**Hand-over note: visit to a machine-hire firm**

The firm hires cleaning machines to shops and offices. It wants a battery robot that scrubs, dries and sweeps hard floors by itself. Hirers knock machines into shelving and return them dirty, and the depot allows half an hour's work between hires. With its sister firms it would take 4,000 a year.

What they need:

- Scrub a strip at least 300 mm wide. Carry 11.5 litres of clean water and take back 10.5 litres of dirty.
- Run 4.3 hours on one charge of a 25.6 V battery, at a mean draw of 230 W.
- Travel at 0.7 m/s, climb and hold on an 8° ramp with water aboard, cross a square 15 mm door threshold, and stop before an open stairhead.
- Pass a 600 mm gap and turn round in a 900 mm aisle, with everything that sticks out counted. The van rack allows 650 mm of length and 700 mm of height.
- Weigh no more than 55 kg dry. Two people lift it into the van by hand.
- The hirer must remove whatever scrubs, sweeps or dries, and empty the dirty water at a sink, without tools.
- Meet IEC 63327, with a stop by hand and a stop on touching something ahead.

It must use the docks they already own. Each has two charging contacts (29.2 V, 20 A) 320 mm above the floor and two water couplings at 289 mm. Both pairs are 60 mm apart about the centre line, with a beacon between them at 305 mm. Each contact and coupling pushes back with 10 N.

Works cost should stay under 3,200 euros, with tooling written off over three years.

Our works machines, welds, folds and coats metal and assembles. Suppliers within a day's drive cast, forge, press, extrude and print, mould all common plastics and rubbers, wind springs and build circuit boards.

## Design

Positions are in mm: x from the centre line (left positive), y from mid-length (nose negative), z from the floor.

## What the hire trade does to it

I take 48 kg dry and count both tanks full: 48 + 22 = 70 kg.

- Ramp: 70 × 9.81 × sin 8° = 96 N along the slope.
- Lifting: 48 × 9.81 / 2 = 235 N a side, doubled to 470 N for a snatch.
- An open lid pushed at its nose: 50 N × 0.385 m = 19 N m at the hinge.

## Four choices that set the layout

| Question | Taken | Weighed against it | Why that loses |
|---|---|---|---|
| Steering | Two driven wheels at y 26, casters fore and aft | One steered wheel in front, fixed axle at y 150 | The side brush's tips would swing at √(163² + 353²) + 104 = 493, a 986 circle in a 900 aisle |
| Frame | Laser-cut, bent steel | One die-cast chassis | A half-metre die and its machining, spread over only 12,000 machines |
| Clean tank | Rotationally moulded in one piece | Two moulded halves, welded | Two large tools and a long seam for knocks to open |
| Floor tools | Free to float on the floor | Held at a set height | They would lose contact in the first dip |

With the axle at y 26 the brush tips swing at √(163² + 229²) + 104 = 385, a 770 circle.

The battery, 204 × 140 × 195, stands low between the wheels. Above it a shelf carries the dirty tank in front and the clean tank behind.

## Grip on a wet ramp

Each wheel is a gearless hub motor with a 140 tyre on a sprung arm. Rated torque of 6 N m gives 6 / 0.07 = 86 N a wheel, 171 N for two, against 96 N. The spring-applied brakes hold the same. At 109 rpm the speed is 0.8 m/s.

Each coil spring sits directly over its axle and presses with about 165 N. The ramp therefore needs friction of 96 / 330 = 0.29. The arm moves 4° up and 8° down at a 91 radius, so the tyre follows 19 mm of floor.

## Scrubbing and drying at floor pressure

Two rollers, 58 across and 330 long, turn in a stainless hood. The head's weight of about 41 N is the scrubbing force. With half on each roller and friction of 0.6, a roller needs 20.5 × 0.6 × 0.029 = 0.36 N m. A 60 W motor through a 14:42 toothed belt gives 0.55 N m at 1,000 rpm. The shafts run in sealed 608 bearings, whose cups reach into the roller ends and carry lip seals.

The squeegee behind is an arc 432 wide, so it collects beyond both roller ends. Head and squeegee are each guided by two rods. A self-locking 200 N actuator lifts each 25 clear of the floor, and its yoke slides freely on the ram when the floor carries the tool.

## Changing worn parts by hand

- Rollers and dirt tray: with the head lowered, the right door pulls off its magnets and the tray slides out. One thumb screw frees the end plate, and the rollers follow it.
- Squeegee: a button frees each side pod, then two thumb screws release the squeegee.
- Side brush: its hub holds by a magnet.
- Dirty water: the lid opens, two hoses unplug and the tank lifts out by its bail. Its pipes plug into rubber seals in the shelf.

Damaged covers are also a hire-trade cost. The front, side and rear covers drop 10 mm into keyholes and are locked by six screws in all. The collar above them has to come off first, with the rim and lid that stand on it.

## Lifting it, and leaning on the lid

Flaps in both sides fold in against steel ledges, 3 thick and 89 wide. A snatch at the ledge's edge gives 470 × 13 / (89 × 3² / 6) = 46 MPa, against S235's yield of 235.

A one-way friction hinge of 3 N m holds the lid at any angle, as the lid's weight brings about 1.5. Its stop is ordered for 20 N m, but a push on the open lid brings 19 from a guessed 50 N, so a stronger stop must be ordered. A 5 mm steel brace and six long ribs carry the hinge's torque into the lid.

## How the pieces are made

| Pieces | Material | Process and what it asks |
|---|---|---|
| Deck, nose plate, caster bridge (5 mm); cheeks, wheel arms (3 mm) | Steel S235 | Laser cut, bent, powder coated; inside radius of one thickness |
| Four uprights (2 mm) | Galvanised DX51D | Laser cut, bent; pressed-in nuts where the sheet is too thin to tap |
| Hood, shelf, squeegee straps | Stainless 304 | Laser cut; hood bent, straps rolled; they live in the wet |
| Front, side and rear covers | ABS | Injection moulded, 3 mm wall; orange ones painted |
| Collar, rim, lid, bumper, doors | PC-ABS | Injection moulded; tougher, for what gets hit or leaned on |
| Rear skirt, pods, dirt tray | PP | Injection moulded, drafted walls |
| Dirty tank | PP-GF30 | Injection moulded; stiff against suction |
| Clean tank | HDPE | Rotationally moulded; 4 mm wall, large radii |
| Squeegee body; blades | PA6-GF30; natural rubber | Injection moulded; die cut |
| Lidar guard | Aluminium A380 | Die cast; two slides for its splayed posts |
| Roller cores; shafts and guide rods | PVC; stainless 303 | Extruded and sawn; turned |

At 4,000 a year moulds pay for the covers, while the frame needs no dies.

Bought in: hub motors, casters, roller motors, actuators, suction fan, pumps, battery, lidar, cameras, computer and wheel driver.

## Stopping, power and hoses

The stop button opens the contactor's coil circuit. That cuts the wheel driver, rollers and fan, and the brakes close. A hollow rubber strip on the bumper drives air to a pressure switch when it is knocked. Two of the five drop sensors see the floor 119 ahead of the front caster's contact while the caster trails.

Fuses, contactor and wheel driver sit on the right upright, the computer on the left. Leads to the head, wheels and lid have slack for their travel. A stretch hose of 25 bore links squeegee and dirty tank.

## Assembly and workshop service

1. Deck, cheeks, rear casters and wheel arms, then the nose with its bumper.
2. Fan, guides and actuators, then front and side uprights with their electronics, shelf, clean tank and rear upright.
3. From below: skirt, head and squeegee; then the pods from the sides, and the battery from below.
4. Covers, collar and rim, then dirty tank, lid, side brush and doors.

The battery's plug is reached through the shelf. Four screws then let it out downward, with the robot on its side. This stays open: 48 kg could topple on one person, so it takes two, with the tanks empty. The firm must be asked whether its depots can do that; if not, the robot needs a tilting stand.

## Against the brief

| Target | Verdict |
|---|---|
| Scrub 300 | Met: 330 |
| Clean water 11.5 L | **Missed: about 9.6 L** where the full float ends the refill, 10.4 L to the roof; the tank must grow upward by 1.9 L, or 46 mm over its 410 cm², and the uprights, collar and lid rise with it |
| Dirty water 10.5 L | **Not assured**: 10.5 L only at the float's shut-off, with nothing to spare; the level switch may end a run slightly sooner, so this tank must rise too |
| 4.3 h at 230 W | To be tested: 25.6 × 40 / 230 = 4.45 h, but fan and roller motors are rated at 270 W together, so the controller must run them at part load. A battery that has lost 4% falls short; a larger one is needed unless the firm, still to be asked, wants 4.3 h only from new |
| 0.7 m/s | Met: 0.8 |
| 8° ramp | Torque and brakes met; grip on wet tile to be tested |
| 15 mm square threshold | **Missed**: the 50 mm casters take an estimated 8 to 12; larger ones must be chosen by trial, with the driven wheels' climb tried too. They need a longer base to swing in and higher plates, yet the side brush must still reach the floor and the drop sensors still see 119 ahead |
| Stairhead | To be tested. Stopping from 0.8 m/s in 119 mm needs 2.7 m/s², or friction of 0.57, even if it reacts at once; near open edges, and wherever the depth camera can't see floor ahead, the controller must hold it to 0.4 m/s. If it takes 0.1 s to react, 79 mm are left, for which 0.22 is enough |
| 600 gap, 900 aisle | Met with brush: 512 wide, 770 circle |
| 650 × 700 rack | Met with brush: 577 long, 617 high; the taller clean tank makes it about 663, and a longer base has 73 to grow |
| 55 kg, lifted by two | Mass met as drawn: 48 kg, which leaves 7 for all the changes in this table. The lift is to be tested, since the 2 mm uprights carry the ledges |
| No tools for hirers | Met; new blades in a squeegee need a hex key and a spanner |
| Half an hour's depot work | To be tested; what wears comes out by hand, but a new cover means taking the collar off |
| Existing dock | Met: contacts, couplings and receiver at the given places; the push-back of 4 × 10 = 40 N is under the brakes' 171 and needs friction of 40 / 330 = 0.12 |
| IEC 63327 | **Touch stop missed in part**, the rest to be tested, the stop button's circuit included; the touch strip covers only the front, up to 50 above the floor. Touch sensing must cover the full width and height that meet an obstacle, and leave the cameras clear |
| 3,200 euros; 4,000 a year | Not costed: pieces, bought units, assembly and tooling over 12,000 machines must be priced before release. The die-free frame and one-piece clean tank serve it |

Other weak spots:

- Knocks into shelving: with full tanks the robot brings 70 × 0.8² / 2 = 22 J. What the bumper and its brackets bear has to be worked out, then tried.
- The lid's ribs reach an estimated 48 MPa under the 50 N push, close to where PC-ABS yields; they must be deeper.
- The wheel leads bend tightly at their axles; they need a wider turn inside the arms.

The model that follows doesn't have the taller tanks, the larger casters with their longer base, the wider touch sensing, the deeper lid ribs, the stronger hinge stop or the wheel leads' wider turn, and can't be released until it has.

design.py (build123d, millimetres) builds the pieces and their assembly, and ends with product, the parts list, where each made piece names the folder of its shop programs. Its other words: bodies: what moves as one, the first standing still; joins: how the copies of a body hold; joints: a tree, each at 0 in the pose drawn; stops: copies that meet at the end of a range; couples: gears, screws, belts and cables; followers: pushed along until they touch; rolls: how it runs on the floor; springs: their two ends; cables: drawn only; order: each copy with the way it comes from, and how far; show: about six seconds of the product at work; along: threaded on before the wire is fixed; bends: pressed aside as the other moves; yearly: how many are made in a year; spec: the ratings, loads, sizes and flows of such a product; drives: what moves each axis; tools: tool points with their payload. Part 1 of 5:

FILE: design.py
"""The nose points to -y; the robot's left is +x."""

import math
from functools import cache
from itertools import accumulate

from build123d import *


X, Y, Z = Vector(1, 0, 0), Vector(0, 1, 0), Vector(0, 0, 1)
SIDES = (1, -1)  # left, right
WALL, THIN_WALL, COLLAR_WALL, BUMPER_WALL = 3, 2.5, 3.5, 2.8
SEAM, BOND = 0.6, 0.1  # gap between covers, glue line
M3_CLEAR, M4_CLEAR, M5_CLEAR, PILOT = 3.4, 4.5, 5.5, 3.85
CLINCH = {3: (4.2, 6.3, 1.5), 4: (5.4, 7.9, 2), 5: (6.4, 8.7, 2)}  # self-clinching nuts: shank, body and height
HANG, STUD_PLAY = 10, 0.2  # a cover drops this far into its keyholes; its studs stand this far off the upright

# Plans: the left half of each outline, from the nose to the tail
FOOT = [(0, -232), (63, -228), (114, -218), (152, -202), (177, -164), (194, -88), (201, -30), (205, 44), (200, 115), (178, 168), (140, 210), (85, 240), (0, 255)]
WAIST = [(0, -226), (61, -222), (113, -210), (151, -189), (172, -147), (185, -80), (192, -28), (195, 44), (189, 112), (170, 160), (132, 200), (80, 228), (0, 243)]
NECK = [(0, -213), (58, -210), (108, -199), (141, -177), (157, -137), (169, -76), (175, -26), (180, 44), (178, 111), (162, 159), (127, 198), (77, 224), (0, 239)]
RIM_LOW = [(0, -222), (60, -218), (111, -206), (144, -182), (159, -139), (170, -76), (176, -26), (181, 44), (178, 111), (162, 159), (127, 198), (77, 224), (0, 239)]
RIM_HIGH = [(0, -221), (59, -217), (109, -205), (140, -180), (154, -138), (164, -76), (168, -26), (172, 42), (168, 106), (152, 152), (119, 188), (72, 209), (0, 217)]
ORANGE_LOW = [(0, -200), (130, -185), (195, -120), (213, -30), (215, 30), (213, 80), (208, 117), (196, 157), (173, 193), (138, 223), (95, 245), (54, 257), (0, 263)]
ORANGE_HIGH = [(0, -200), (125, -185), (187, -120), (205, -30), (207, 30), (205, 80), (200, 117), (188, 155), (166, 189), (133, 218), (91, 239), (52, 251), (0, 257)]
BUMPER = [(0, -261), (65, -257), (127, -245), (180, -219), (204, -172), (212, -90), (207, -30), (211, 44), (208, 118), (186, 174), (146, 218), (89, 249), (0, 265)]
BUMPER_STRIP = [(0, -270), (66, -266), (130, -253), (185, -225), (211, -175), (220, -90), (214, -30), (218, 44), (215, 120), (192, 178), (151, 223), (92, 256), (0, 272)]
SKIRT = [(0, 118), (100, 118), (170, 118), (205, 118), (231, 123), (245, 141), (236, 165), (213, 189), (190, 208), (144, 237), (85, 260), (0, 270)]
LID_PLAN = [(0, -188), (50, -185), (88, -178), (110, -163), (121, -136), (130, -90), (136, -36), (140, 24), (140, 82), (134, 122), (117, 152), (87, 173), (50, 183), (0, 187)]

# Sloping planes: height at y = 0, rise in y
LID_TILT, LID_HEIGHT = 6.2, 546.6
WAIST_PLANE, NECK_PLANE, TOP_PLANE = (449.5, 0.265), (509, 0.047), (LID_HEIGHT, math.tan(math.radians(LID_TILT)))
LID = Location((0, 0, LID_HEIGHT), (LID_TILT, 0, 0))
HEIGHT, HEM, SHOULDER, BELT_LINE = 617, 34, 101, 124

# Front shell, camera bezel and side window
SHELL_END = -22
GROOVE_PITCH, GROOVE_W, GROOVE_DEPTH = 6, 2.6, (0.1, 0.6)  # between the diagonal ribs; the depths on the flanks and in front
BEZEL_W, BEZEL_H, BEZEL_Z, BEZEL_SINK = 154, 126, 311, 1.3
CAMERA_Z, PANE_Y = 346, -221
SIDE_PANE, CENTRE_PANE, SIDE_PANE_X = (28, 42), (53, 37), 56
SIDE_WINDOW_Y, SIDE_WINDOW_Z = -76, (281, 315)
SIDE_SENSOR, SIDE_SENSOR_EARS = (-45, sum(SIDE_WINDOW_Z) / 2), 16
FRONT_SCREWS, FRONT_STUDS = ([(s * 92, z) for s in SIDES] for z in (360, 195))

# Side panels and rear shell
PANEL_Y = (-31, 117)
RIDGE_SLOPE = 0.58
STRIP_AT, STRIP_W, STRIP_L, STRIP_SKEW, STRIP_T = (210, 7.5, 297), 17, 260, 7, 1.5
FLAP_AT, FLAP_W, FLAP_H, FLAP_R = (206.3, 65, 415), 89, 33, 1200
FLAP_BACK, FLAP_PAD, FLAP_PIVOT, FLAP_OPEN, FLAP_HINGE_W = -2.3, -3.6, (16.5, -5.6), 91.5, 50  # in the flap's frame
GRIP_X, GRIP_Z, GRIP_SCREWS = 190, 428.1, [(FLAP_AT[1] + s * 28, 442) for s in SIDES]  # the ledge behind a flap
PANEL_SCREWS, PANEL_STUDS = [(46, 380)], [(46, 200), (96, 200), (96, 380)]
LAMP_X, LAMP_MID, LAMP_BOARD, LAMP_SCREWS = 196, 3, (30, 250), [(-6, STRIP_AT[2] + s * 85) for s in SIDES]
REAR_SCREWS, REAR_STUDS = ([(s * 35, z) for s in SIDES] for z in (488, 185))
DOCK_X, CONTACT_Z, PORT_Z, DOCK_Y = 30, 320, 289, (252.5, 256.5)
DOCK_EYE = (0, 305)

# Collar, recess, rim and lid
RECESS_W, RECESS_Z, RECESS_BACK = 150, (424, 483), -180
RECESS_SLOPE = [(-207, 483), (-192, 456)]
EYE_X, EYE_Z, EYE_D, RANGER = 48, 469, 20, (-7, 473, 20, 13)
GRILLE_AT, GRILLE_PITCH, GRILLE_COLUMNS, GRILLE_D = (-149, 483), (5.1, 7.7), 12, (4.6, 1.4)
KEY_X, KEY_Z, KEY_SIZE = 12.6, 512, (21, 13)
LID_DEPTH, LID_GAP = 10, 2
HATCH = [(55, -182, 200), (111, -168, 28), (126, -92, 200), (133, -45, 300), (135, 100, 150), (112, 154, 50), (60, 176, 150)]
TAB_W, TAB_END, TAB_COVER = 108, 204, (56, 22, 190)
SCREEN, SCREEN_Y = (182, 112), -100
GRAIN_PITCH, GRAIN_W, GRAIN_DEPTH = 5, 1.4, 0.15  # the lid's diagonal grooves
OVAL, OVAL_Y = (99, 56), 20
BUTTON_X, BUTTON_Y = 85, 136
LIDAR_Y, LIDAR_FLOOR, LIDAR_SCREW_X, FOOT_TOP, CAP_Z, CAP_W = 133, 566, 17, 573, 608, 61
LIDAR_BASE = (59, 54, 12)
HINGE_LOCAL, BRACE_TOP, LEAF_TOP, HINGE_FLOOR, LID_OPEN = (197, -8.2), -3.5, -8.5, 548, 80
HINGE_AT = (LID * Pos(0, *HINGE_LOCAL)).position
LID_SCREWS, BRACE_SCREWS, BRACE_Y = [(s * 14, 185) for s in SIDES], [(s * 12, y) for s in SIDES for y in (149, 165)], (142, 192)
EJECTOR_AT, EJECTOR_STROKE = (-72, -168), 25
TOP_SCREWS = {"front": (97, -165, 496), "side": (130, 66, 505), "rear": (36, 177, 507)}  # x, y and the top of the upright
TOP_SEATS = {"front": 517, "side": 542.5, "rear": HINGE_FLOOR}
LATCH_AT, LATCH_SEAT, LATCH_TURN, LATCH_HOLE, PADDLE_Z = (0, -168, 436), (0, -178, 450), 5, 4.1, 434
KEEPER_Y, KEEPER_W, KEEPER_SILL, KEEPER_SCREWS = -166.5, -12, -26, [(s * 12, -177) for s in SIDES]
LEVER_T, LEVER_ARM, LID_MAGNET = 5, 4.2, (-41, -178)
LID_SWITCH = (LID_MAGNET[0] + 9, -187.5, -LID_DEPTH - THIN_WALL - BOND)  # under the rim's ledge, with the magnet over its end
CROSS_RIBS, LID_RIBS = (-30, 75), [(24.5, 190), (30, 190), (35.5, 162)]  # y of the lid's cross ribs; x and rear end of the ribs that run back from the first

# Bumper, doors and skirt
DOOR_SEAM, DOOR_END, STRIP_TOP = [(152, -202), (196, -211)], -34, 50
SCOOP = [(29, -258.5), (128, -227), (154, -243)]
SCOOP_Z, SCOOP_H = 76, 35
BUMPER_BOSSES = [(s * x, y, 85) for s in SIDES for x, y in ((15, -246), (100, -219))]
CATCH_AT, AIR_X = (203, -166, 42), 60
DOOR_MAGNETS, MAGNET = [(183, -193, 86), (189, -41.5, 117)], (8, 5)
DOOR_SWITCH = (178, 92)  # x and z on the edge of the front magnet's tab; the reed lies along the magnet's axis
WALL_SENSOR = (-70, 95, 24, 10)
SKIRT_Z, POD_SEAM, SKIRT_BUTTON = (31, 121), 206, (184, 197)
SKIRT_TOWERS = [(70, 238), (122, 217)]
POD_Y, POD_RAIL, POD_RAMP_X = 148, (160, 226, 24), 156  # a pod's bracket: its web, its tip and its width; where the pod meets its catch
POD_SCREWS, POD_CATCH_SCREWS = ([(x, POD_Y + s * 6) for s in SIDES] for x in (177, SKIRT_BUTTON[0]))

# Frame
HEAVY, PLATE, SHEET = 5, 3, 2
DECK_Z = 150
DECK_TOP = DECK_Z + HEAVY
FRONT_WALL_Y, SIDE_WALL_X, REAR_WALL_Y = -192, 174, 238  # outer faces of the uprights
SHELF_Z, TANK_Z, CASTER_Z = 240, 245, 64
CHEEK_X, CHEEK_Y, PAN_TOP, PAN_SCREWS = 107, (-38, 176), 35, [(121, 32), (121, 92)]
BATTERY = (204, 140, 195)
BATTERY_Y, STRAP_Y, STRAP_X, STRAP_Z = 34, 48, 120, PAN_TOP + BATTERY[2] + 2
CHEEK_SCREWS = [(128, y) for y in (-2, 75, 160)]
BRIDGE_SCREWS = [(140, 108), (163, 108)]
NOSE_SCREWS = [(x, -201) for x in (-55, 0, 55)]
FRONT_FEET = [(x, -176) for x in (-81, -35, 35, 81)]
SIDE_FEET = [(159, y) for y in (-103, 55, 92)]
REAR_FEET = [(s * 36, 108) for s in SIDES]
POSTS = [(s * x, y) for s in SIDES for x, y in ((135, -125), (156, 144))]
DECK_UNITS = {"Feed pump": 80, "Water valve": 38, "Drain pump": -4}
UNIT_Y, UNIT_EARS = 148, 28
WALL_UNITS, WALL_UNIT_Z, WALL_UNIT_H, WALL_UNIT_EARS = {"Fuse": -48, "Contactor": -3}, 424, 28, 24
BOARD, BOARD_Z, BOARD_HOLES = (150, 100), 308, [(a * 70, b * 45) for a in SIDES for b in SIDES]
PLUGS = {"supply": -55, "side brush": -41.5, "right sensors": -24.5, "head": -7.5, "squeegee": 2, "tail": 12.5, "left sensors": 29.5, "water": 48}  # along the board's lower edge
TOP_PLUGS = {"right lamp": -52, "tanks": 6, "keys": 22, "computer": 38, "left lamp": 53}
BOX_AT, BOX_HOLES = (-30, 325), [(a * 50, b * 61) for a in SIDES for b in SIDES]
BOX_SIZES = {"computer": (128, 110, 36), "driver": (124, 96, 32)}
SOCKETS = {  # along the box, off its flange, and 1 on top or -1 beneath
    "computer": {**{name: (14 * (k // 2) - 35, 27 - 15 * (k % 2), 1) for k, name in enumerate(("depth", "board", "speaker", "colour", "ranger", "beacon", "lid switch", "coil", "display", "lidar", "power"))},
                 "supply": (35, 20, -1), "dock": (21, 20, -1), "return": (7, 20, -1)},
    "driver": {"supply": (27, 20, 1), **{name: (u, 20, -1) for name, u in (("board", -54), ("front", -42), ("rear", -30), ("fan", -18), ("return", 30), ("left", 42), ("right", 54))}},
}
CAMERA_SCREW_X, CAMERA_LEAD, BRUSH_LEAD = 22.5, (0, 382), (-81, -197)
WHEEL_LEAD, HEAD_LEAD, NOSE_LEAD, WATER_LEAD = (128, -24), (134, -92), (124, -186), (152, -158)
SHELF_WAYS, BATTERY_WAY, SUMP_D, SUMP_HOLE = [(145, -62), (145, 20)], (-55, 0), 60, 74

WHEEL_D, TYRE_X, AXLE = 140, (154, 195), (26, 70)
ARM_X, ARM_Z, PIVOT, LIMIT_Y, ARM_SWING = (111.6, 148.4), (58, 90), (117, 72), -3, (-4, 8)
ARM_MID = sum(ARM_X) / 2
HANGER_X, PIVOT_SHOULDER, HANGER_SCREWS = 150, 45, [(168, PIVOT[0] + s * 7) for s in SIDES]
WHEEL_SPRING = {"wire": 2.8, "outer": 30, "active_coils": 10, "free_length": 110, "fitted_length": DECK_Z - PLATE - ARM_Z[1]}  # 165 N
LATCH_SPRING = {"wire": 0.6, "outer": 8, "active_coils": 3, "free_length": 11, "fitted_length": 7}
CASTERS, CASTER_D, CASTER_TRAIL = {"front": (0, -216), "left": (62, 147), "right": (-62, 147)}, 50, 12

# Side brush
BRUSH_AT, BRUSH_R, TUFTS, TUFT_PHASE, TUFT_DIP, HUB_Z = (-163, -203), 104, 10, 196, 45, (18, 33)
BRUSH_SCREWS = [(BRUSH_AT[0] + x, BRUSH_AT[1] + y) for x, y in ((0, -6), (24, -6), (24, 6))]
AIR_SWITCH = (130, -198)
EDGE_SENSORS, EDGE_EYE, EDGE_DIP = [(s * 48, -198) for s in SIDES], (-224, 46), 25  # they see the floor 119 ahead of the front caster's tread
FLANK_SENSORS, FLANK_EYE, FLANK_LEAN = [(s * 160, -191) for s in SIDES], (-181, 56), 33  # they see it just outside each tyre, 207 ahead of the axle
TAIL_SENSOR, SENSOR_EARS = (0, 112), 9  # behind the casters when it backs to the dock

# Brush head and squeegee, drawn raised
RAISED, STROKE, LIFT_Z, GUIDE_Z = 25, 35, 88.5, (132, 177)  # at work each floats on the floor, free to drop 10 and to rise 25
ROLLER_D, ROLLER_L, CORE_D, CORE_HEX = 58, 330, 40, 30
ROLLER_Y, ROLLER_Z = (-140, -80), ROLLER_D / 2 + RAISED
HOOD_X, HOOD_Y = (-176, 166), (-173, -47)
HOOD_HEMS, GUARD_END, TRAY_SILL = (50, 43), -60, 0.8
MOTOR_OFFSET, MOTOR_HOLES, MOTOR_PILOT = (12, 57), [(a * 15.5, b * 15.5) for a in SIDES for b in SIDES], 22  # NEMA 17
PULLEY_D, BELT_X, BELT_TAKE_UP = (39.3, 12.6), 171, 1.5
CUP_EARS, DRIP_AT, THUMB_AT = 19.5, (-166, 81.5), (-145, 99)
COVER_X, COVER_Y, COVER_TOP, COVER_SCREWS = (HOOD_X[0], 86), (-130, -47.5), 135, [(-125, -136), (-35, -136), (53, -136), (93, -60)]
TRAY_Y, TRAY_TOP, TRAY_GRIP, DRY_AT = (-116, -50.4), 131.7, -75, (55, -80)
FAN_AT, EXHAUST_AT = (-58, -90), (14, -112)
FAN_SCREWS = [(FAN_AT[0] + 24 * math.cos(a), FAN_AT[1] + 24 * math.sin(a)) for a in (0, math.tau / 3, -math.tau / 3)]
SQUEEGEE_Y, SQUEEGEE_R, SQUEEGEE_ARC, SQUEEGEE_HALF, BLADE_T, BLADE_Z = 217, 351, 38, 14, 3, (RAISED, 77.5)
BOLT_Z, BOLT_ANGLES, STRAP_T, STRAP_H = 68.5, (-35, -21, -5.5, 5.5, 21, 35), 1.5, 18
CHANNEL_TOP, CARRIER_Z, CARRIER_ARC, THUMB_ANGLE, CUFF_D = 82, LIFT_Z - PLATE, 33, 30, 34
HEAD_GUIDES, HEAD_RAM = [(s * 75, -153) for s in SIDES], (0, -150)
SQUEEGEE_GUIDES, SQUEEGEE_RAM = [(s * 100, 202.5) for s in SIDES], (-61, 209)
GUIDE_EARS, RAM_EARS = 14.5, 21
YOKE_Z, YOKE_SCREWS = 128, [(33, s * 6) for s in SIDES]
SQUEEGEE_SPRING = {"wire": 1.4, "outer": 23, "active_coils": 9, "free_length": 120, "fitted_length": DECK_Z - LIFT_Z}  # 12 N at work

# Tanks
WASTE_PLAN, WASTE_Y, WASTE_TOP, WASTE_WALL = [(110, -157, 35), (123, -85, 150), (123, 55, 35)], -51, 505, 3.5
WET_AT, FLOAT_AT, FLOAT_D, FLOAT_SEAT, FLOAT_TRAVEL = (0, 33), (15, -106), 36, (26, 505), 30
BAIL_AT, BAIL_X, BAIL_R, BAIL_W = (WASTE_Y, 492), 124, 68, 20
BAIL_TILT, BAIL_SWING = 66.1, 98.5  # it lies folded back on the tank's lid, and swings past upright until the rim stops it
FULL_SENSOR, FULL_SCREWS = (-2, 472), [(142, -2 + s * 9) for s in SIDES]  # y and the top of its flange
CLEAN_PLAN, CLEAN_TOP, CLEAN_WALL, FILLER_AT, BAR_Y, BAR_SCREW_Z = [(0, 58), (164.5, 58, 20), (164.5, 172, 50), (100, 228, 60), (0, 228)], 482, 4, (-80, 145), 90, 490
CLEAN_OUTLET, CLEAN_INLET, OVERFLOW_AT, SENDER_AT = (45, 155), (70, 180), (-62, 190), (120, 135)
DRAIN_TUBE, UNION_D, BUNG_D, CLIP_X = (58, 32), 10, 28, 80
TANK_PADS = [(s * x, y) for s in SIDES for x, y in ((95, 18), (135, 85), (85, 200))]


# ---------------------------------------------------------------- features

def cut(*tools):
    add(list(tools), mode=Mode.SUBTRACT)


def keep(tool):
    add(tool, mode=Mode.INTERSECT)


def span(x0, x1, y0, y1, z0, z1):
    return Solid.make_box(abs(x1 - x0), abs(y1 - y0), abs(z1 - z0), Plane((min(x0, x1), min(y0, y1), min(z0, z1))))


def face_at(at, way):
    """A sketch plane that looks along way; its first axis is x, or y if it looks along x."""
    way = Vector(way).normalized()
    return Plane(at, x_dir=Y if abs(way.X) > 0.99 else X if abs(way.X) < 1e-9 else Z.cross(way), z_dir=way)


def rod(at, way, d, length, draft=0):
    """A cylinder from at; with draft it narrows along its way."""
    if draft:
        return Solid.make_cone(d / 2, d / 2 - length * math.tan(math.radians(draft)), length, face_at(at, way))
    return Solid.make_cylinder(d / 2, length, face_at(at, way))


def boss(at, way, d, pilot, length=60):
    """A cored boss, from its seat toward the wall that it stands on."""
    return rod(at, way, d, length, -0.6).cut(rod(at, way, pilot, length, 0.6))


def outline(points):
    """A closed outline; a third number rounds that corner."""
    with BuildSketch() as sketch:
        Polygon(*[p[:2] for p in points], align=None)
        for x, y, *radius in points:
            if radius and radius[0]:
                fillet(sketch.vertices().sort_by_distance((x, y, 0))[0], radius[0])
    return sketch.face()


def drawn(face, plane, length, draft):
    """A face extruded along its plane's normal; with draft it narrows on its way."""
    solid = Solid.extrude(face, plane.z_dir * length)
    flanks = [f for f in solid.faces() if abs(f.normal_at().dot(plane.z_dir)) < 0.5]
    return solid.draft(flanks, plane, draft) if draft else solid


def prism(plane, points, length, draft=0):
    return drawn(plane * outline(points), plane, length, draft)


def slab(axis, points, start, end):
    """An outline in (y, z), (x, z) or (x, y), drawn along "x", "y" or "z"."""
    low, high = sorted((start, end))
    return prism({"x": Plane.YZ.offset(low), "y": Plane.XZ.offset(-high), "z": Plane.XY.offset(low)}[axis], points, high - low)


def pad(at, way, w, h, r, length, draft=0):
    """A rounded rectangle drawn from at."""
    plane = face_at(at, way)
    with BuildSketch(plane) as sketch:
        RectangleRounded(w, h, max(r, length * math.tan(math.radians(draft)) + 0.4))
    return drawn(sketch.sketch.face(), plane, length, draft)


def height(plane, y):
    return plane[0] + plane[1] * y


def above(plane, lift=0):
    return slab("x", [(-400, height(plane, -400) + lift), (400, height(plane, 400) + lift), (400, 900), (-400, 900)], -400, 400)


def below(plane, lift=0):
    return slab("x", [(-400, height(plane, -400) + lift), (400, height(plane, 400) + lift), (400, -100), (-400, -100)], -400, 400)


def flipped(shape):
    return shape.mirror(Plane.YZ)


def both(half):
    """The whole of an outline whose left half is given."""
    return [*half, *[(-x, *rest) for x, *rest in half[::-1] if x]]


def mix(a, b, t):
    return [(p[0] + (q[0] - p[0]) * k, p[1] + (q[1] - p[1]) * k) for p, q, k in zip(a, b, t if isinstance(t, list) else [t] * len(a))]


def inward(half, inset):
    """A plan moved in along its normals."""
    ring, moved = [Vector(p) for p in both(half)], []
    for k in range(len(half)):
        back, on = ring[k] - ring[k - 1], ring[k + 1] - ring[k]
        way = (back.normalized() * on.length + on.normalized() * back.length).normalized()
        step = inset[k] if isinstance(inset, list) else inset
        moved.append((ring[k].X - way.Y * step if half[k][0] else 0, ring[k].Y + way.X * step))
    return moved


def form(rows, ruled=False, seam_at_tail=False):
    """A smooth body through rows of (plan, plane or height)."""
    start = (len(rows[0][0]) - 1) * seam_at_tail
    rings = [both(half)[start:] + both(half)[:start] for half, _ in rows]
    middle = rings[len(rings) // 2]
    knots = [0, *accumulate(math.dist(a, b) for a, b in zip(middle, middle[1:] + middle[:1]))]
    planes = [plane if isinstance(plane, tuple) else (plane, 0) for _, plane in rows]
    way = X * (-1 if seam_at_tail else 1)
    sections = [Edge.make_spline([Vector(x, y, height(plane, y)) for x, y in ring + ring[:1]], [way, way], parameters=knots, scale=False) for ring, plane in zip(rings, planes)]
    body = Solid.make_loft([Wire([edge]) for edge in sections], ruled)
    for face in body.faces().filter_by(GeomType.BSPLINE):  # a knot at mid height leaves the shape as it is and speeds up cuts
        surface = face.geom_adaptor()
        surface.InsertVKnot(sum(surface.Bounds()[2:]) / 2, 1, 1e-6, False)
    return body


def lifted(plane, lift):
    return (plane[0] + lift, plane[1])


def between(a, b, t):
    return (a[0] + (b[0] - a[0]) * t, a[1] + (b[1] - a[1]) * t)


def folded(axis, path, t, start, end):
    """Bent sheet: its middle line across the bends, with an inside radius of one thickness."""
    points, sides = [Vector(p) for p in path], []
    for side in SIDES:
        edge = []
        for k, point in enumerate(points):
            ways = [(b - a).normalized() for a, b in zip(points[max(k - 1, 0):], points[max(k, 1):k + 2])]
            corner = point + sum((Z.cross(way) for way in ways), Vector()) * (side * t / 2)
            radius = 0 if len(ways) < 2 else t if ways[0].cross(ways[1]).Z * side > 0 else 2 * t
            edge.append((corner.X, corner.Y, radius))
        sides += edge[::side]
    return slab(axis, sides, start, end)


def drill(axis, places, d, start, end):
    """Holes along "x", "y" or "z", at places in the other two axes."""
    at = {"x": lambda u, v: (start, u, v), "y": lambda u, v: (u, start, v), "z": lambda u, v: (u, v, start)}[axis]
    cut(*[rod(at(u, v), {"x": X, "y": Y, "z": Z}[axis], d, end - start) for u, v in places])


def keyholes(axis, places, start, end):
    """For the studs of a cover: the head passes above, and the shank drops into the slot."""
    drill(axis, [(u, v + HANG) for u, v in places], 10, start, end)
    drill(axis, places, 5.3, start, end)
    cut(*[slab(axis, [(u - 2.65, v), (u + 2.65, v), (u + 2.65, v + HANG), (u - 2.65, v + HANG)], start, end) for u, v in places])


def about(centre, offsets):
    return [(centre[0] + u, centre[1] + v) for u, v in offsets]


def pair(centre, u, v=0):
    return about(centre, [(u, v), (-u, -v)])


def turned(points):
    """A body of revolution about z from (radius, z) points."""
    return Solid.revolve(Plane.XZ * outline(points), 360, Axis.Z)


def hexagon(flats, z0, z1, draft=0):
    corners = [(flats / math.sqrt(3) * math.cos(k * math.pi / 3), flats / math.sqrt(3) * math.sin(k * math.pi / 3)) for k in range(6)]
    return prism(Plane.XY.offset(z0), corners, z1 - z0, draft)


def built(adds, cuts=()):
    """A plain piece from the bodies that it has and those that it lacks."""
    with BuildPart() as piece:
        add(list(adds))
        if cuts:
            cut(*cuts)
    return piece.part


def mirrored(piece):
    with BuildPart() as other:
        add(piece)
        mirror(about=Plane.YZ, mode=Mode.REPLACE)
    return other.part


# ---------------------------------------------------------------- the skin's bodies

@cache
def front_form(inset):
    return form([(inward(mix(FOOT, WAIST, t), inset), between((BELT_LINE, 0), WAIST_PLANE, t)) for t in (-0.45, 1.25)], True, True)


@cache
def ribbed_form(inset):
    """The front's body with grooves that wind round it at 45 degrees. They grow shallow toward the flanks, where the cavity slides along them."""
    levels = range(BELT_LINE - 10, 451, 16)
    rings = [front_form(0).intersect(Plane.XY.offset(z)).edges()[0] for z in levels]
    girth = rings[0].length
    count, rails = round(girth / GROOVE_PITCH / math.sqrt(2)), []
    for k in range(count):
        for share in (-0.5, 0, 0.5):
            points = []
            for z, ring in zip(levels, rings):
                u = ((k + share * GROOVE_W / GROOVE_PITCH) / count + z / girth) % 1
                out = (ring % u).cross(Z)
                depth = GROOVE_DEPTH[0] + (GROOVE_DEPTH[1] - GROOVE_DEPTH[0]) * math.tanh(6 * out.Y ** 2)
                points.append(ring @ u - out * (inset + depth * (share == 0)))
            rails.append(Edge.make_spline(points, parameters=list(levels)))
    flanks = [Face.make_surface_from_curves(a, b) for a, b in zip(rails, rails[1:] + rails[:1])]
    return Solid(Shell(flanks + [Face(Wire.make_polygon([rail @ end for rail in rails])) for end in (0, 1)]))


def orange_plan(z, inset):
    """Upright sides; the tail flares toward its ridge and a little toward its foot."""
    plan = mix(ORANGE_LOW, ORANGE_HIGH, max(z - 135, 0) / 295)
    flare = 11 * (max(z - 415, 0) / 65) ** 2 + 2.5 * (min(max(165 - z, 0), 60) / 43) ** 2
    return inward(plan, [inset - flare * min(max(y - 117, 0) / 125, 1) for _, y in plan])


@cache
def orange_form(inset):
    walls = form([(orange_plan(z, inset), z) for z in range(-10, 560, 33)])
    slope = form([(inward(WAIST, inset * 1.15 - 1 - RIDGE_SLOPE * drop), lifted(WAIST_PLANE, -drop)) for drop in (70, -25)], True)
    return walls.cut(above(WAIST_PLANE, -65).cut(slope))


@cache
def collar_form(inset):
    """Straight flanks; the face sweeps in above its lower seam."""
    sweep = [-0.12, 0, 0.15, 0.52, 0.78, 0.88, 0.93, 0.95, 0.975, 1, 1.025]
    share = [1, 1, 0.9, 0.6, 0.2] + [0] * 8
    rows = []
    for k, swept in enumerate(sweep):
        t = (k - 1) / 8
        rows.append((inward(mix(WAIST, NECK, [t + (swept - t) * s for s in share]), inset), between(WAIST_PLANE, NECK_PLANE, t)))
    return form(rows)


@cache
def rim_form(inset):
    """The rear flank is hollow, the others straight."""
    share, rows = [0] * 8 + [0.3, 0.6, 0.9, 1, 1], []
    for t in (-0.25, 0, 0.25, 0.5, 0.75, 1, 1.25):
        hollow = 0.75 * t * (1 - t) if t <= 1 else -0.12
        rows.append((inward(mix(RIM_LOW, RIM_HIGH, [t + hollow * s for s in share]), inset), between(NECK_PLANE, TOP_PLANE, t)))
    return form(rows, seam_at_tail=True)


def mouth_plan(inset):
    """The opening for the lid, with a wider groove in front."""
    return [(x, y * (1 if y > 0 else 1.01)) for x, y in inward(LID_PLAN, inset - LID_GAP)]


@cache
def lid_well(grow):
    seat = form([(mouth_plan(0.3 - grow), lifted(TOP_PLANE, -LID_DEPTH / math.cos(math.radians(LID_TILT)) - grow)), (mouth_plan(-0.5 - grow), lifted(TOP_PLANE, 20))], True)
    hinge = pad((0, 187.5, HINGE_FLOOR - grow), Z, TAB_W + 3 + 2 * grow, 40 + 2 * grow, 5 + grow, 35, -1)
    return seat.fuse(hinge)


def hatch(low, high):
    """The opening under the lid through which the waste tank lifts out."""
    return slab("z", both(HATCH), low, high)


@cache
def bumper_form(inset):
    """A slightly crowned face, and a cove that sweeps in to the front shell."""
    drop = 0.85 * inset
    face = form([(inward(BUMPER, inset + 0.3 * ((z - 70) / 35) ** 2), z) for z in range(0, 141, 20)], seam_at_tail=True)
    rows = [(99, -0.3), (SHOULDER, 0), (103, 0.28), (106, 0.54), (111, 0.77), (117, 0.93), (BELT_LINE, 1), (132, 1.02)]
    cove = form([(inward(mix(BUMPER, FOOT, t), inset), z - drop) for z, t in rows], seam_at_tail=True)
    return face.cut(above((99.5 - drop, 0)).cut(cove))


@cache
def strip_form(inset):
    top = STRIP_TOP - inset
    return form([(inward(BUMPER_STRIP, inset), 5), (inward(BUMPER_STRIP, inset), top - 3), (inward(BUMPER, inset + 2), top + 0.5)], True, True)


def before_doors(gap):
    (x0, y0), (x1, y1) = DOOR_SEAM
    slope = (y1 - y0) / (x1 - x0)
    return slab("z", both([(0, -330), (280, -330), (280, y0 + (280 - x0) * slope + gap), (100, y0 + (100 - x0) * slope + gap)])[:-1] + [(-280, -330)], -20, 170)


@cache
def scoop(grow):
    """The wedge that lets a bumper sensor look across the nose."""
    inner, deep, outer = (Vector(p) for p in SCOOP)
    along = (outer - inner).normalized()
    look = Z.cross(along)
    mouth = pad((inner + outer) / 2 + Z * SCOOP_Z - look * 6 - along, look, 128 + 2 * grow, SCOOP_H + 4 + 2 * grow, 8 + grow, 36, 9)
    ends = [deep + (inner - deep) * 1.4, deep, deep + (outer - deep) * 1.8]
    return mouth & slab("z", [(p.X, p.Y + 1.12 * grow) for p in ends] + [(175, -290), (-10, -290)], 40, 120)


@cache
def skirt_form(inset):
    low, top = SKIRT_Z
    with BuildPart() as body:
        add(form([(inward(SKIRT, inset - 0.6), low - 25), (inward(SKIRT, inset + 2.5), top - inset)], True))
        fillet(body.faces().sort_by(Axis.Z)[-1].edges(), max(3.5 - inset, 1))
    return body.solid()


def towers(places, inset):
    """Hollow posts that reach from the skirt's top to the deck."""
    return [rod((x, y, DECK_Z - inset), -Z, 15 - 2 * inset, DECK_Z - SKIRT_Z[1] + 1.5, -1.5) for x, y in places]


@cache
def recess_pocket(grow):
    low, high = RECESS_Z
    (y0, z0), (y1, z1) = RECESS_SLOPE
    mouth = pad((0, -235, (low + high) / 2), Y, RECESS_W + 1 + 2 * grow, high - low + 1 + 2 * grow, 7 + grow, 235 + RECESS_BACK + grow, 1)
    lean = (y1 - y0) / (z1 - z0)
    roof = [(y0 + 10 * lean + 1.15 * grow, z0 + 10), (y1 + 0.6 * grow, z1 + grow), (-170, z1 - 0.7 + grow), (-170, z0 + 10)]
    return mouth.cut(slab("x", roof, -100, 100))


def bezel_pad(inset, start=-240, length=40):
    return pad((0, start, BEZEL_Z), Y, BEZEL_W - 2 * inset, BEZEL_H - 2 * inset, 10 - inset, length)


def on_panel(at, yaw):
    """Where a flat piece lies in the left panel, which leans in with height."""
    return Location(at) * Rot(0, -1.55, 0) * Rot(0, 0, yaw) * Location(Plane.YZ)


def other_side(place):
    """The same place on the right side, for a piece that is symmetric across its own x."""
    plane = Plane(place)
    over = lambda v: Vector(-v.X, v.Y, v.Z)
    return Location(Plane(over(plane.origin), x_dir=-over(plane.x_dir), z_dir=over(plane.z_dir)))


STRIP_PLACE, FLAP_PLACE = on_panel(STRIP_AT, -1.3), on_panel(FLAP_AT, 3.3)


def strip_outline(grow):
    w, h, skew = STRIP_W / 2 + grow, STRIP_L / 2 + grow, STRIP_SKEW / 2
    return [(-w, -h - skew, 1.5), (w, -h + skew, 5), (w, h + skew, 1.5), (-w, h - skew, 5)]


def flap_drum(depth):
    return rod((0, -40, -FLAP_R), Y, 2 * (FLAP_R - depth), 80)


def panel_plan(inset):
    """The side panel as seen from the side, and the bevel along its front edge."""
    front, rear = PANEL_Y[0] + inset, PANEL_Y[1] - SEAM / 2 + 10 * inset
    top = lambda y: height(WAIST_PLANE, y) - SEAM + 3 * inset
    edge = prism(Plane.YZ.offset(180), [(front - 0.5, HEM - 1.5 - 3 * inset, 6), (rear + 1, HEM - 1.5 - 3 * inset), (rear + 1, top(rear + 1) + 0.2), (front - 0.5, top(front) + 0.2, 12)], 40, 1)
    bevel = Location((202 - inset, PANEL_Y[0], 430), (0, -1.45, 0)) * Rot(0, 0, -11) * span(0, 30, -20, 60, -450, 60)
    return edge.cut(bevel, span(170, 230, rear, rear + 10, 0, 600))


# ---------------------------------------------------------------- covers

def make_front_shell():
    with BuildPart() as shell:
        add(ribbed_form(0) & span(-250, 250, -250, SHELL_END, BELT_LINE + SEAM / 2, 500))
        cut(above(WAIST_PLANE, -SEAM))
        cut(front_form(WALL).cut(*[boss((x, FRONT_WALL_Y, z), -Y, 10, PILOT) for x, z in FRONT_SCREWS + FRONT_STUDS]))
        cut(bezel_pad(-0.4).cut(front_form(BEZEL_SINK)), bezel_pad(1.2) & span(-90, 90, -250, -190, CAMERA_Z - 27.5, 400))
        cut(span(-220, -170, SIDE_WINDOW_Y, 0, *SIDE_WINDOW_Z))
    return shell.part


def make_side_window():
    with BuildPart() as pane:
        add(front_form(0) & span(-220, -170, SIDE_WINDOW_Y + BOND, SHELL_END, SIDE_WINDOW_Z[0] + BOND, SIDE_WINDOW_Z[1] - BOND))
        cut(front_form(WALL))
    return pane.part


def bezel_well(grow):
    return pad((0, PANE_Y + grow, CAMERA_Z), -Y, 143 + 2 * grow, 44 + 2 * grow, 4 + grow, 14, -26)


def make_bezel():
    """Carries the three camera panes in a bevelled well, above a ribbed plate."""
    inner, outer = CENTRE_PANE[0] / 2 + SEAM, SIDE_PANE_X - SIDE_PANE[0] / 2 - SEAM
    mullions = [(s * (inner + outer) / 2, PANE_Y, CAMERA_Z) for s in SIDES]
    with BuildPart() as bezel:
        add(bezel_pad(0).cut(front_form(BEZEL_SINK - BOND)))
        add(pad((0, PANE_Y + WALL, CAMERA_Z), -Y, 149, 52, 9, 14, -2))
        keep(front_form(-1.2))
        cut((bezel_pad(2) & span(-90, 90, -250, -190, 200, CAMERA_Z - 30)).cut(ribbed_form(-1)))
        cut(bezel_well(0))
        add([pad(at, -Y, outer - inner, SIDE_PANE[1], 1, 1.5, 3) for at in mullions])  # level with the side panes
        cut(*[pad(Vector(at) + Y * WALL, -Y, outer - inner - 5, SIDE_PANE[1] - 5, 1, 1.5, 3) for at in mullions])
        cut(pad((0, -230, CAMERA_Z), Y, CENTRE_PANE[0] - 5, CENTRE_PANE[1] - 5, 2, 20))
        cut(*[pad((s * SIDE_PANE_X, -230, CAMERA_Z), Y, SIDE_PANE[0] - 7, SIDE_PANE[1] - 10, 2, 20) for s in SIDES])
    return bezel.part


def flat(w, h, r, t):
    with BuildPart() as pane:
        with BuildSketch():
            RectangleRounded(w, h, r)
        extrude(amount=t)
    return pane.part


def make_centre_pane():
    return flat(*CENTRE_PANE, 3, 2)


def make_side_pane():
    return flat(*SIDE_PANE, 3, 1.5)


@cache
def make_left_panel():
    with BuildPart() as panel:
        add(orange_form(0) & panel_plan(0))
        bosses = [boss((SIDE_WALL_X, y, z), X, 10, PILOT) for y, z in PANEL_SCREWS + PANEL_STUDS] + [boss((LAMP_X, y, z), X, 6.5, 2.3, 30) for y, z in LAMP_SCREWS]
        cut((orange_form(WALL) & panel_plan(WALL)).cut(*bosses))
        add([b & span(0, 181, -50, 150, 0, 500) for b in bosses[:-len(LAMP_SCREWS)]])
        cut(front_form(-0.4) & span(150, 250, -60, SHELL_END + 0.5, 0, 500))
        cut(STRIP_PLACE * prism(Plane.XY.offset(-STRIP_T), strip_outline(0.3), 6), STRIP_PLACE * prism(Plane.XY.offset(-6), strip_outline(-2), 8))
        add([FLAP_PLACE * pad((0, s * 20.5, -1.5), -Z, FLAP_HINGE_W + 2, 8, 1, -FLAP_PAD - 1.5, 4) for s in SIDES])  # flats for the flap's hinge and its stop
        cut(FLAP_PLACE * pad((0, 0, -5.5), Z, FLAP_W + 0.9, FLAP_H + 0.9, 3, 12, -4))
    return panel.part


def make_right_panel():
    return mirrored(make_left_panel())


def make_light_strip():
    with BuildPart() as strip:
        add(prism(Plane.XY, strip_outline(0), STRIP_T))
    return strip.part


def flap_stop():
    """A toe that meets the panel from inside."""
    edge, low = -FLAP_H / 2, FLAP_PAD - 1.4
    return [(edge + 2, FLAP_BACK), (edge, FLAP_BACK), (edge - 0.03, FLAP_PAD), (edge - 2, FLAP_PAD), (edge - 1.95, low), (edge + 1.9, low)]


def make_flap():
    """Fingers push it in and up against a steel ledge: the grip by which the robot is lifted."""
    with BuildPart() as flap:
        add(pad((0, 0, FLAP_BACK), Z, FLAP_W, FLAP_H, 2.5, 4, 1))
        keep(flap_drum(-0.2))
        add(slab("x", flap_stop(), -8, 8))
    return flap.part


def dock_places():
    return [(s * DOCK_X, z) for z in (CONTACT_Z, PORT_Z) for s in SIDES]


def make_rear_shell():
    with BuildPart() as shell:
        add(orange_form(0) & span(-250, 250, PANEL_Y[1] + SEAM / 2, 300, SKIRT_Z[1] + SEAM, 560))
        cut(above(WAIST_PLANE, -SEAM))
        inside = [boss((x, REAR_WALL_Y, z), Y, 10, PILOT, 40) for x, z in REAR_SCREWS + REAR_STUDS] + [rod((x, DOCK_Y[0], z), Y, 19, 10, -3) for x, z in dock_places()]
        cut(orange_form(WALL).cut(*inside))
        cut(*[rod((x, DOCK_Y[1], z), Y, 14, 8, -3) for x, z in dock_places()])
        cut(*[rod((x, 245, z), Y, 8.4, 20) for x, z in dock_places()])
        drill("y", [DOCK_EYE], 12.2, 245, 270)
    return shell.part


def grille():
    """Staggered holes that shrink toward the rear."""
    holes = []
    for column in range(GRILLE_COLUMNS):
        y = GRILLE_AT[0] + column * GRILLE_PITCH[0]
        d = GRILLE_D[0] + (GRILLE_D[1] - GRILLE_D[0]) * column / (GRILLE_COLUMNS - 1)
        rows = [GRILLE_AT[1] + (column % 2 / 2 - k) * GRILLE_PITCH[1] for k in range(8)]
        holes += [(y, z, d) for z in rows if z > 431 + 0.85 * column]
    return holes


def top_places():
    return [(s * x, y, z, name) for name, (x, y, z) in TOP_SCREWS.items() for s in SIDES]


def closed_collar():
    with BuildPart() as collar:
        add(collar_form(0))
        cut(below(WAIST_PLANE), above(NECK_PLANE, -SEAM))
        cut(collar_form(COLLAR_WALL).cut(above(NECK_PLANE, -SEAM - WALL)))
        cut(hatch(480, 540))
        add([rod((x, y, z), Z, 17.5, height(NECK_PLANE, y) - 2 * SEAM - z, -3) for x, y, z, _ in top_places()])  # cups that stand on the uprights
        cut(*[rod((x, y, z + WALL), Z, 11.5, 15, -3).fuse(rod((x, y, z - 1), Z, M4_CLEAR, 8)) for x, y, z, _ in top_places()])
    return collar.part


def collar_openings(less=0):
    window = pad((0, -235, sum(RECESS_Z) / 2), Y, RECESS_W + 1 - less, RECESS_Z[1] - RECESS_Z[0] + 1 - less, 7, 36, 1)
    return [window] + [rod((-250, y, z), X, d - less, 500) for y, z, d in grille()]


def make_collar():
    return built([closed_collar()], collar_openings())

def make_recess():
    """The gloss pocket in the collar: cameras in its roof, the lid's paddle on its floor."""
    _, pivot_y, pivot_z = LATCH_AT
    slot_top = PADDLE_Z - 2.2
    with BuildPart() as recess:
        add(recess_pocket(2))
        add(pad((0, -235, sum(RECESS_Z) / 2), Y, RECESS_W + 16, RECESS_Z[1] - RECESS_Z[0] + 16, 12, 40, 1).cut(collar_form(COLLAR_WALL + 2.2)))
        keep(collar_form(COLLAR_WALL + BOND))
        add([pad((s * (LEVER_T / 2 + 1.9), RECESS_BACK + 1, pivot_z), Y, 3.2, 13, 1, pivot_y + 5.5 - RECESS_BACK - 1, 0.6) for s in SIDES])  # ears for the latch
        add(rod((0, RECESS_BACK + 1, 450), Y, 5.4, 3, 3))  # spring peg
        cut(recess_pocket(0))
        cut(span(-LEVER_T / 2 - 0.3, LEVER_T / 2 + 0.3, RECESS_BACK - 1, RECESS_BACK + 3, slot_top - LEVER_ARM - 1, slot_top))
        cut(*[rod((s * EYE_X, -220, EYE_Z), Y, EYE_D + 0.2, 32) for s in SIDES])
        cut(pad((RANGER[0], -220, RANGER[1]), Y, RANGER[2] + 0.2, RANGER[3] + 0.2, 2, 30))
        cut(rod((-10, pivot_y, pivot_z), X, LATCH_HOLE, 20))
    return recess.part


def paddle_plate(inset, top, depth):
    edge = rod((0, 260, top), -Z, 940 - 2 * inset, depth, -2)
    return edge & pad((0, -201 + 5 * inset, top), -Z, 132 - 2 * inset, 38 + 10 * inset, 3, depth, -2)


def make_paddle():
    with BuildPart() as paddle:
        add(paddle_plate(0, PADDLE_Z, 5))
        fillet(paddle.faces().sort_by(Axis.Z)[-1].edges(), 1.5)
        cut(paddle_plate(2, PADDLE_Z - 2.2, 5).cut(*[span(s * (LEVER_T / 2 + BOND), s * (LEVER_T / 2 + 1.7), -220, -182, PADDLE_Z - 5, PADDLE_Z) for s in SIDES]))
        add([rod((s * 58, -200, PADDLE_Z - 2), -Z, 2.6, 4.9, 1) for s in SIDES])  # feet that take a hard press to the recess floor
    return paddle.part


def rib_gap(grow):
    """Lets the lid's ribs through the sill before the hinge."""
    return pad((0, 164, HINGE_FLOOR + 2 - grow), Z, 66 + 2 * grow, 12, 1, 20, -1)


def make_rim():
    with BuildPart() as rim:
        add(rim_form(0))
        cut(below(NECK_PLANE), above(TOP_PLANE))
        fillet(rim.faces().filter_by(GeomType.PLANE).sort_by(Axis.Z)[-1].edges(), 4)
        cut(rim_form(COLLAR_WALL).cut(above(TOP_PLANE, -WALL)).cut(lid_well(THIN_WALL)))
        cut(lid_well(0))
        cut(hatch(480, 600).cut(span(-70, 70, 165, 220, 470, 610)), rib_gap(0))
        for x, y, z, name in top_places():  # posts that stand on the collar
            seat = (x, y, TOP_SEATS[name] - (name == "rear"))
            post = rod(seat, -Z, 10, seat[2] - z - WALL, 0.6)
            add(post if name == "rear" else post.fuse(rod(seat, -Z, 17, WALL, 3)))
        cut(*[rod((x, y, TOP_SEATS[name] + 1), -Z, M4_CLEAR, 45, -0.6) for x, y, _, name in top_places()])
        cut(*[pad((s * KEY_X, -230, KEY_Z), Y, KEY_SIZE[0] + 0.2, KEY_SIZE[1] + 0.2, 2.6, 16) for s in SIDES])
    return rim.part


@cache
def lid_form(inset):
    main = form([(inward(LID_PLAN, inset - 0.6), -30), (inward(LID_PLAN, inset), -inset)], True)
    tab = pad((0, TAB_END - 20 + 4 * inset, -inset), -Z, TAB_W - 2 * inset, 40 + 8 * inset + 2 * bool(inset), 4, 30 - inset, -1)
    return main.fuse(tab).clean()


def lidar_screws():
    """Upright screws through the sloping lid, at their heads."""
    return [Location((s * LIDAR_SCREW_X, LIDAR_Y, height(TOP_PLANE, LIDAR_Y) - 4), (180, 0, 0)) for s in SIDES]


def lid_grain():
    """Cuts the lid's grooves, and leaves smooth seats for the buttons and the lidar."""
    teeth = [(k * GRAIN_PITCH + u * GRAIN_W, z) for k in range(-42, 45) for u, z in ((-1, GRAIN_DEPTH), (0, -GRAIN_DEPTH), (1, GRAIN_DEPTH))]
    comb = Rot(0, 0, 45) * slab("x", [*teeth, (teeth[-1][0], 2), (teeth[0][0], 2)], -260, 260)
    seats = [rod((s * BUTTON_X, BUTTON_Y, -1), Z, d, 4) for s, d in zip(SIDES, (24, 37))] + [pad((0, LIDAR_Y + 1, -1), Z, 72, 72, 14, 4)]
    return comb.cut(*seats)


def make_lid():
    cover_w, cover_h, cover_y = TAB_COVER
    with BuildPart() as lid:
        add(lid_form(0) & span(-200, 200, -250, 250, -LID_DEPTH, 5))
        ribs = [pad((s * 108, -5, 0), -Z, 1.8, 230, 0.6, 8, 0.5) for s in SIDES] + [pad((0, y, 0), -Z, 217, 1.8, 0.6, 8, 0.5) for y in CROSS_RIBS]
        posts = [boss((x, y, KEEPER_W), Z, 6.5, 2.3, 11) for x, y in KEEPER_SCREWS]
        seats = [LID.inverse() * place * rod((0, 0, 0), -Z, 10, 3, -10) for place in lidar_screws()] + [span(-24, 24, BRACE_Y[0] - 1, TAB_END + 1, BRACE_TOP, 0), span(-31, 31, cover_y - 14, TAB_END + 1, BRACE_TOP, 0)]
        cut(lid_form(WALL).cut(*ribs, *posts, *seats))
        add([pad((s * x, (CROSS_RIBS[0] + end) / 2, -2), -Z, 1.8, end - CROSS_RIBS[0], 0.6, 11, 0.5) for s in SIDES for x, end in LID_RIBS])  # carry the hinge's torque into the lid
        add([boss((x, y, KEEPER_W), Z, 6.5, 2.3, 3) for x, y in KEEPER_SCREWS])
        cut(slab("x", [(TAB_END - 2, 0.1), (TAB_END + 2, -3.9), (TAB_END + 2, 0.1)], -60, 60))
        with BuildSketch(Plane.XY):
            with Locations((0, SCREEN_Y)):
                RectangleRounded(SCREEN[0] + 1, SCREEN[1] + 1, 3.5)
        extrude(amount=-1.4, mode=Mode.SUBTRACT)
        with BuildSketch(Plane.XY):
            with Locations((0, OVAL_Y)):
                SlotOverall(OVAL[0] + 0.8, OVAL[1] + 0.8)
            with Locations((0, cover_y)):
                RectangleRounded(cover_w + 0.8, cover_h + 0.8, 2.4)
            with Locations((-BUTTON_X, BUTTON_Y)):
                Circle(17.5)
        extrude(amount=-1.1, mode=Mode.SUBTRACT)
        with BuildSketch(Plane.XY):
            with Locations((0, SCREEN_Y)):
                RectangleRounded(SCREEN[0] - 14, SCREEN[1] - 12, 2)
            with Locations((-BUTTON_X, BUTTON_Y)):
                Circle(11.15)
            with Locations((BUTTON_X, BUTTON_Y)):
                Circle(9.6)
            with Locations((0, LIDAR_Y + 1)):
                Circle(6)
            with Locations(*[(s * LIDAR_SCREW_X, LIDAR_Y + 0.6) for s in SIDES]):
                Circle(2)
            with Locations(*LID_SCREWS):
                Circle(4.5)
        extrude(amount=-5, mode=Mode.SUBTRACT)
        with Locations(*BRACE_SCREWS):
            CounterSinkHole(M4_CLEAR / 2, 4.55, 4, 90)
        cut(lid_grain())
    return lid.part


def make_lid_brace():
    """Takes the hinge's torque 50 into the lid."""
    with BuildPart() as brace:
        add(pad((0, sum(BRACE_Y) / 2, BRACE_TOP), -Z, 45, BRACE_Y[1] - BRACE_Y[0], 3, HEAVY))
        drill("z", BRACE_SCREWS, 4, LEAF_TOP - 1, 0)
        drill("z", LID_SCREWS, M4_CLEAR, LEAF_TOP - 1, 0)
    return brace.part


def make_oval_inlay():
    with BuildPart() as inlay:
        with BuildSketch():
            SlotOverall(*OVAL)
        extrude(amount=1)
    return inlay.part


def make_hinge_cover():
    return flat(*TAB_COVER[:2], 2, 1)


def cushion(half, z):
    """A square with crowned sides and round corners."""
    return [(x * half, y * half) for x, y in ((0, -1), (0.5, -0.97), (0.86, -0.86), (0.97, -0.5), (1, 0), (0.97, 0.5), (0.86, 0.86), (0.5, 0.97), (0, 1))], z


def foot_form(inset):
    return Pos(0, LIDAR_Y) * form([cushion(41 - inset, 540), cushion(36.5 - inset, FOOT_TOP - inset)], True)


def foot_well(grow):
    w, h, r = LIDAR_BASE
    return pad((0, LIDAR_Y, LIDAR_FLOOR - grow), Z, w + 1 + 2 * grow, h + 1 + 2 * grow, r + grow, 20, -2)


def make_lidar_foot():
    with BuildPart() as foot:
        add(foot_form(0))
        fillet(foot.faces().sort_by(Axis.Z)[-1].edges(), 1.5)
        cut(foot_form(2).cut(foot_well(2), *[rod((s * LIDAR_SCREW_X, LIDAR_Y, 555), Z, 7, 10, -3) for s in SIDES]))
        cut(below(TOP_PLANE), foot_well(0))
        cut(span(-30, 30, 80, LIDAR_Y - 38.4, 540, 570))  # flat for the gate
        cut(*[rod((s * LIDAR_SCREW_X, LIDAR_Y, 550), Z, M3_CLEAR, 20) for s in SIDES], rod((0, LIDAR_Y, 550), Z, 12, 20))
        cut(*[span(a * 18.85, a * 22.45, LIDAR_Y + b * 29.85, LIDAR_Y + b * 33.65, FOOT_TOP - 3, FOOT_TOP + 1) for a in SIDES for b in SIDES])
    return foot.part


def make_lidar_cage():
    """A cap on four splayed posts; the posts' tips are bonded into the foot."""
    top = HEIGHT - 1.5
    with BuildPart() as cage:
        add(form([cushion(CAP_W / 2 + 0.7, CAP_Z), cushion(CAP_W / 2, top)], True))
        cut(span(CAP_W / 2 + 0.4, 40, -20, 20, CAP_Z - 1, top))  # flat for the gate
        cut(form([cushion(CAP_W / 2 - 4.5, CAP_Z - 1), cushion(CAP_W / 2 - 5, top - 2.5)], True))
        for a in SIDES:
            for b in SIDES:
                for (x0, x1, y0, y1), z in (((19.1, 22.2, 30.1, 33.5), FOOT_TOP - 2), ((19, 22.3, 30, 33.5), FOOT_TOP), ((15.5, 22.8, 25.5, 28.6), CAP_Z)):
                    with BuildSketch(Plane.XY.offset(z)):
                        with Locations((a * (x0 + x1) / 2, b * (y0 + y1) / 2)):
                            Rectangle(x1 - x0, y1 - y0)
                loft(ruled=True)
    return cage.part


def make_lidar_cap():
    with BuildPart() as cap:
        extrude(form([cushion(CAP_W / 2 + 0.3, z) for z in (0, 1)], True).faces().sort_by(Axis.Z)[0], 1.5, dir=Z)
    return cap.part


def make_bumper():
    with BuildPart() as bumper:
        add(bumper_form(0) & before_doors(-SEAM / 2))
        keep(span(-250, 250, -300, 0, HEM, BELT_LINE - SEAM / 2))
        inside = [scoop(BUMPER_WALL), flipped(scoop(BUMPER_WALL))] + [boss(at, -Y, 10, PILOT, 19) for at in BUMPER_BOSSES]
        cut(bumper_form(BUMPER_WALL).cut(*inside))
        cut(scoop(0), flipped(scoop(0)))
        cut(*[rod((s * 139, -250, SCOOP_Z), Y, 6, 30) for s in SIDES], rod((AIR_X, -270, 42), Y, 4.1, 20))  # sensor leads, and the air tube, which is bonded in
    return bumper.part


def make_bumper_strip():
    """Hollow: a knock drives its air to the pressure switch."""
    with BuildPart() as strip:
        add(strip_form(0) & before_doors(-SEAM / 2))
        keep(span(-250, 250, -300, 0, HEM, 60))
        cut(strip_form(THIN_WALL) & before_doors(-4) & span(-250, 250, -300, 0, HEM + THIN_WALL, 60))
        cut(bumper_form(-BOND))
    return strip.part


def catch_pocket(grow):
    x, y, z = CATCH_AT
    return pad((x - grow, y, z - 6), X, 23 + 2 * grow, 27 + 2 * grow, 2 + grow, 22, -3)


@cache
def door_form(inset):
    end = DOOR_END - 8 - 1.2 * inset  # the rail is bevelled off short of the rear edge
    rail = strip_form(inset).cut(slab("z", [(230, end - 8), (230, -20), (190, -20), (190, end + 12)], 20, 70))
    return bumper_form(inset).fuse(rail).cut(catch_pocket(inset))


@cache
def make_left_door():
    with BuildPart() as door:
        add(door_form(0) & span(120, 250, -230, DOOR_END, HEM, BELT_LINE - SEAM / 2))
        cut(before_doors(SEAM / 2))
        cut(door_form(BUMPER_WALL).cut(*[boss(at, X, 12, 6, 25) for at in DOOR_MAGNETS]))
        cut(*[rod(at, X, MAGNET[0] + 2 * BOND, MAGNET[1], 0.6) for at in DOOR_MAGNETS])
        cut(rod(Vector(CATCH_AT) - X * 5, X, 5, 8))
    return door.part


def make_right_door():
    y, z, w, h = WALL_SENSOR
    with BuildPart() as door:
        add(mirrored(make_left_door()))
        cut(pad((-220, y, z), X, w + 0.2, h + 0.2, 2, 20))
    return door.part


def make_catch():
    """The yellow finger tab by which a door is pulled off its magnets."""
    with BuildPart() as catch:
        add(pad((0, 0, 0), Z, 13, 13, 1.5, 2, 1))
        add(pad((-4.5, 0, 2), Z, 3.4, 12.6, 1, 6.5, 1))
        add(rod((0, 0, 0), -Z, 5 - BOND, 3))
        cut(rod((0, 0, -3), Z, 2.6, 3, 2))
    return catch.part


def skirt_room(places, inset):
    return skirt_form(inset).fuse(*towers(places, inset)) if places else skirt_form(inset)


def skirt_piece(zone, places):
    with BuildPart() as piece:
        add(skirt_form(0) & zone)
        cut(form([(orange_plan(SKIRT_Z[1], 29.5 - z / 70), z) for z in (0, 140)], True))
        for tower in towers(places, 0):
            add(tower)
        cut(skirt_room(places, THIN_WALL), *[rod((x, y, DECK_Z - 5), Z, M4_CLEAR, 6) for x, y in places])
    return piece.part
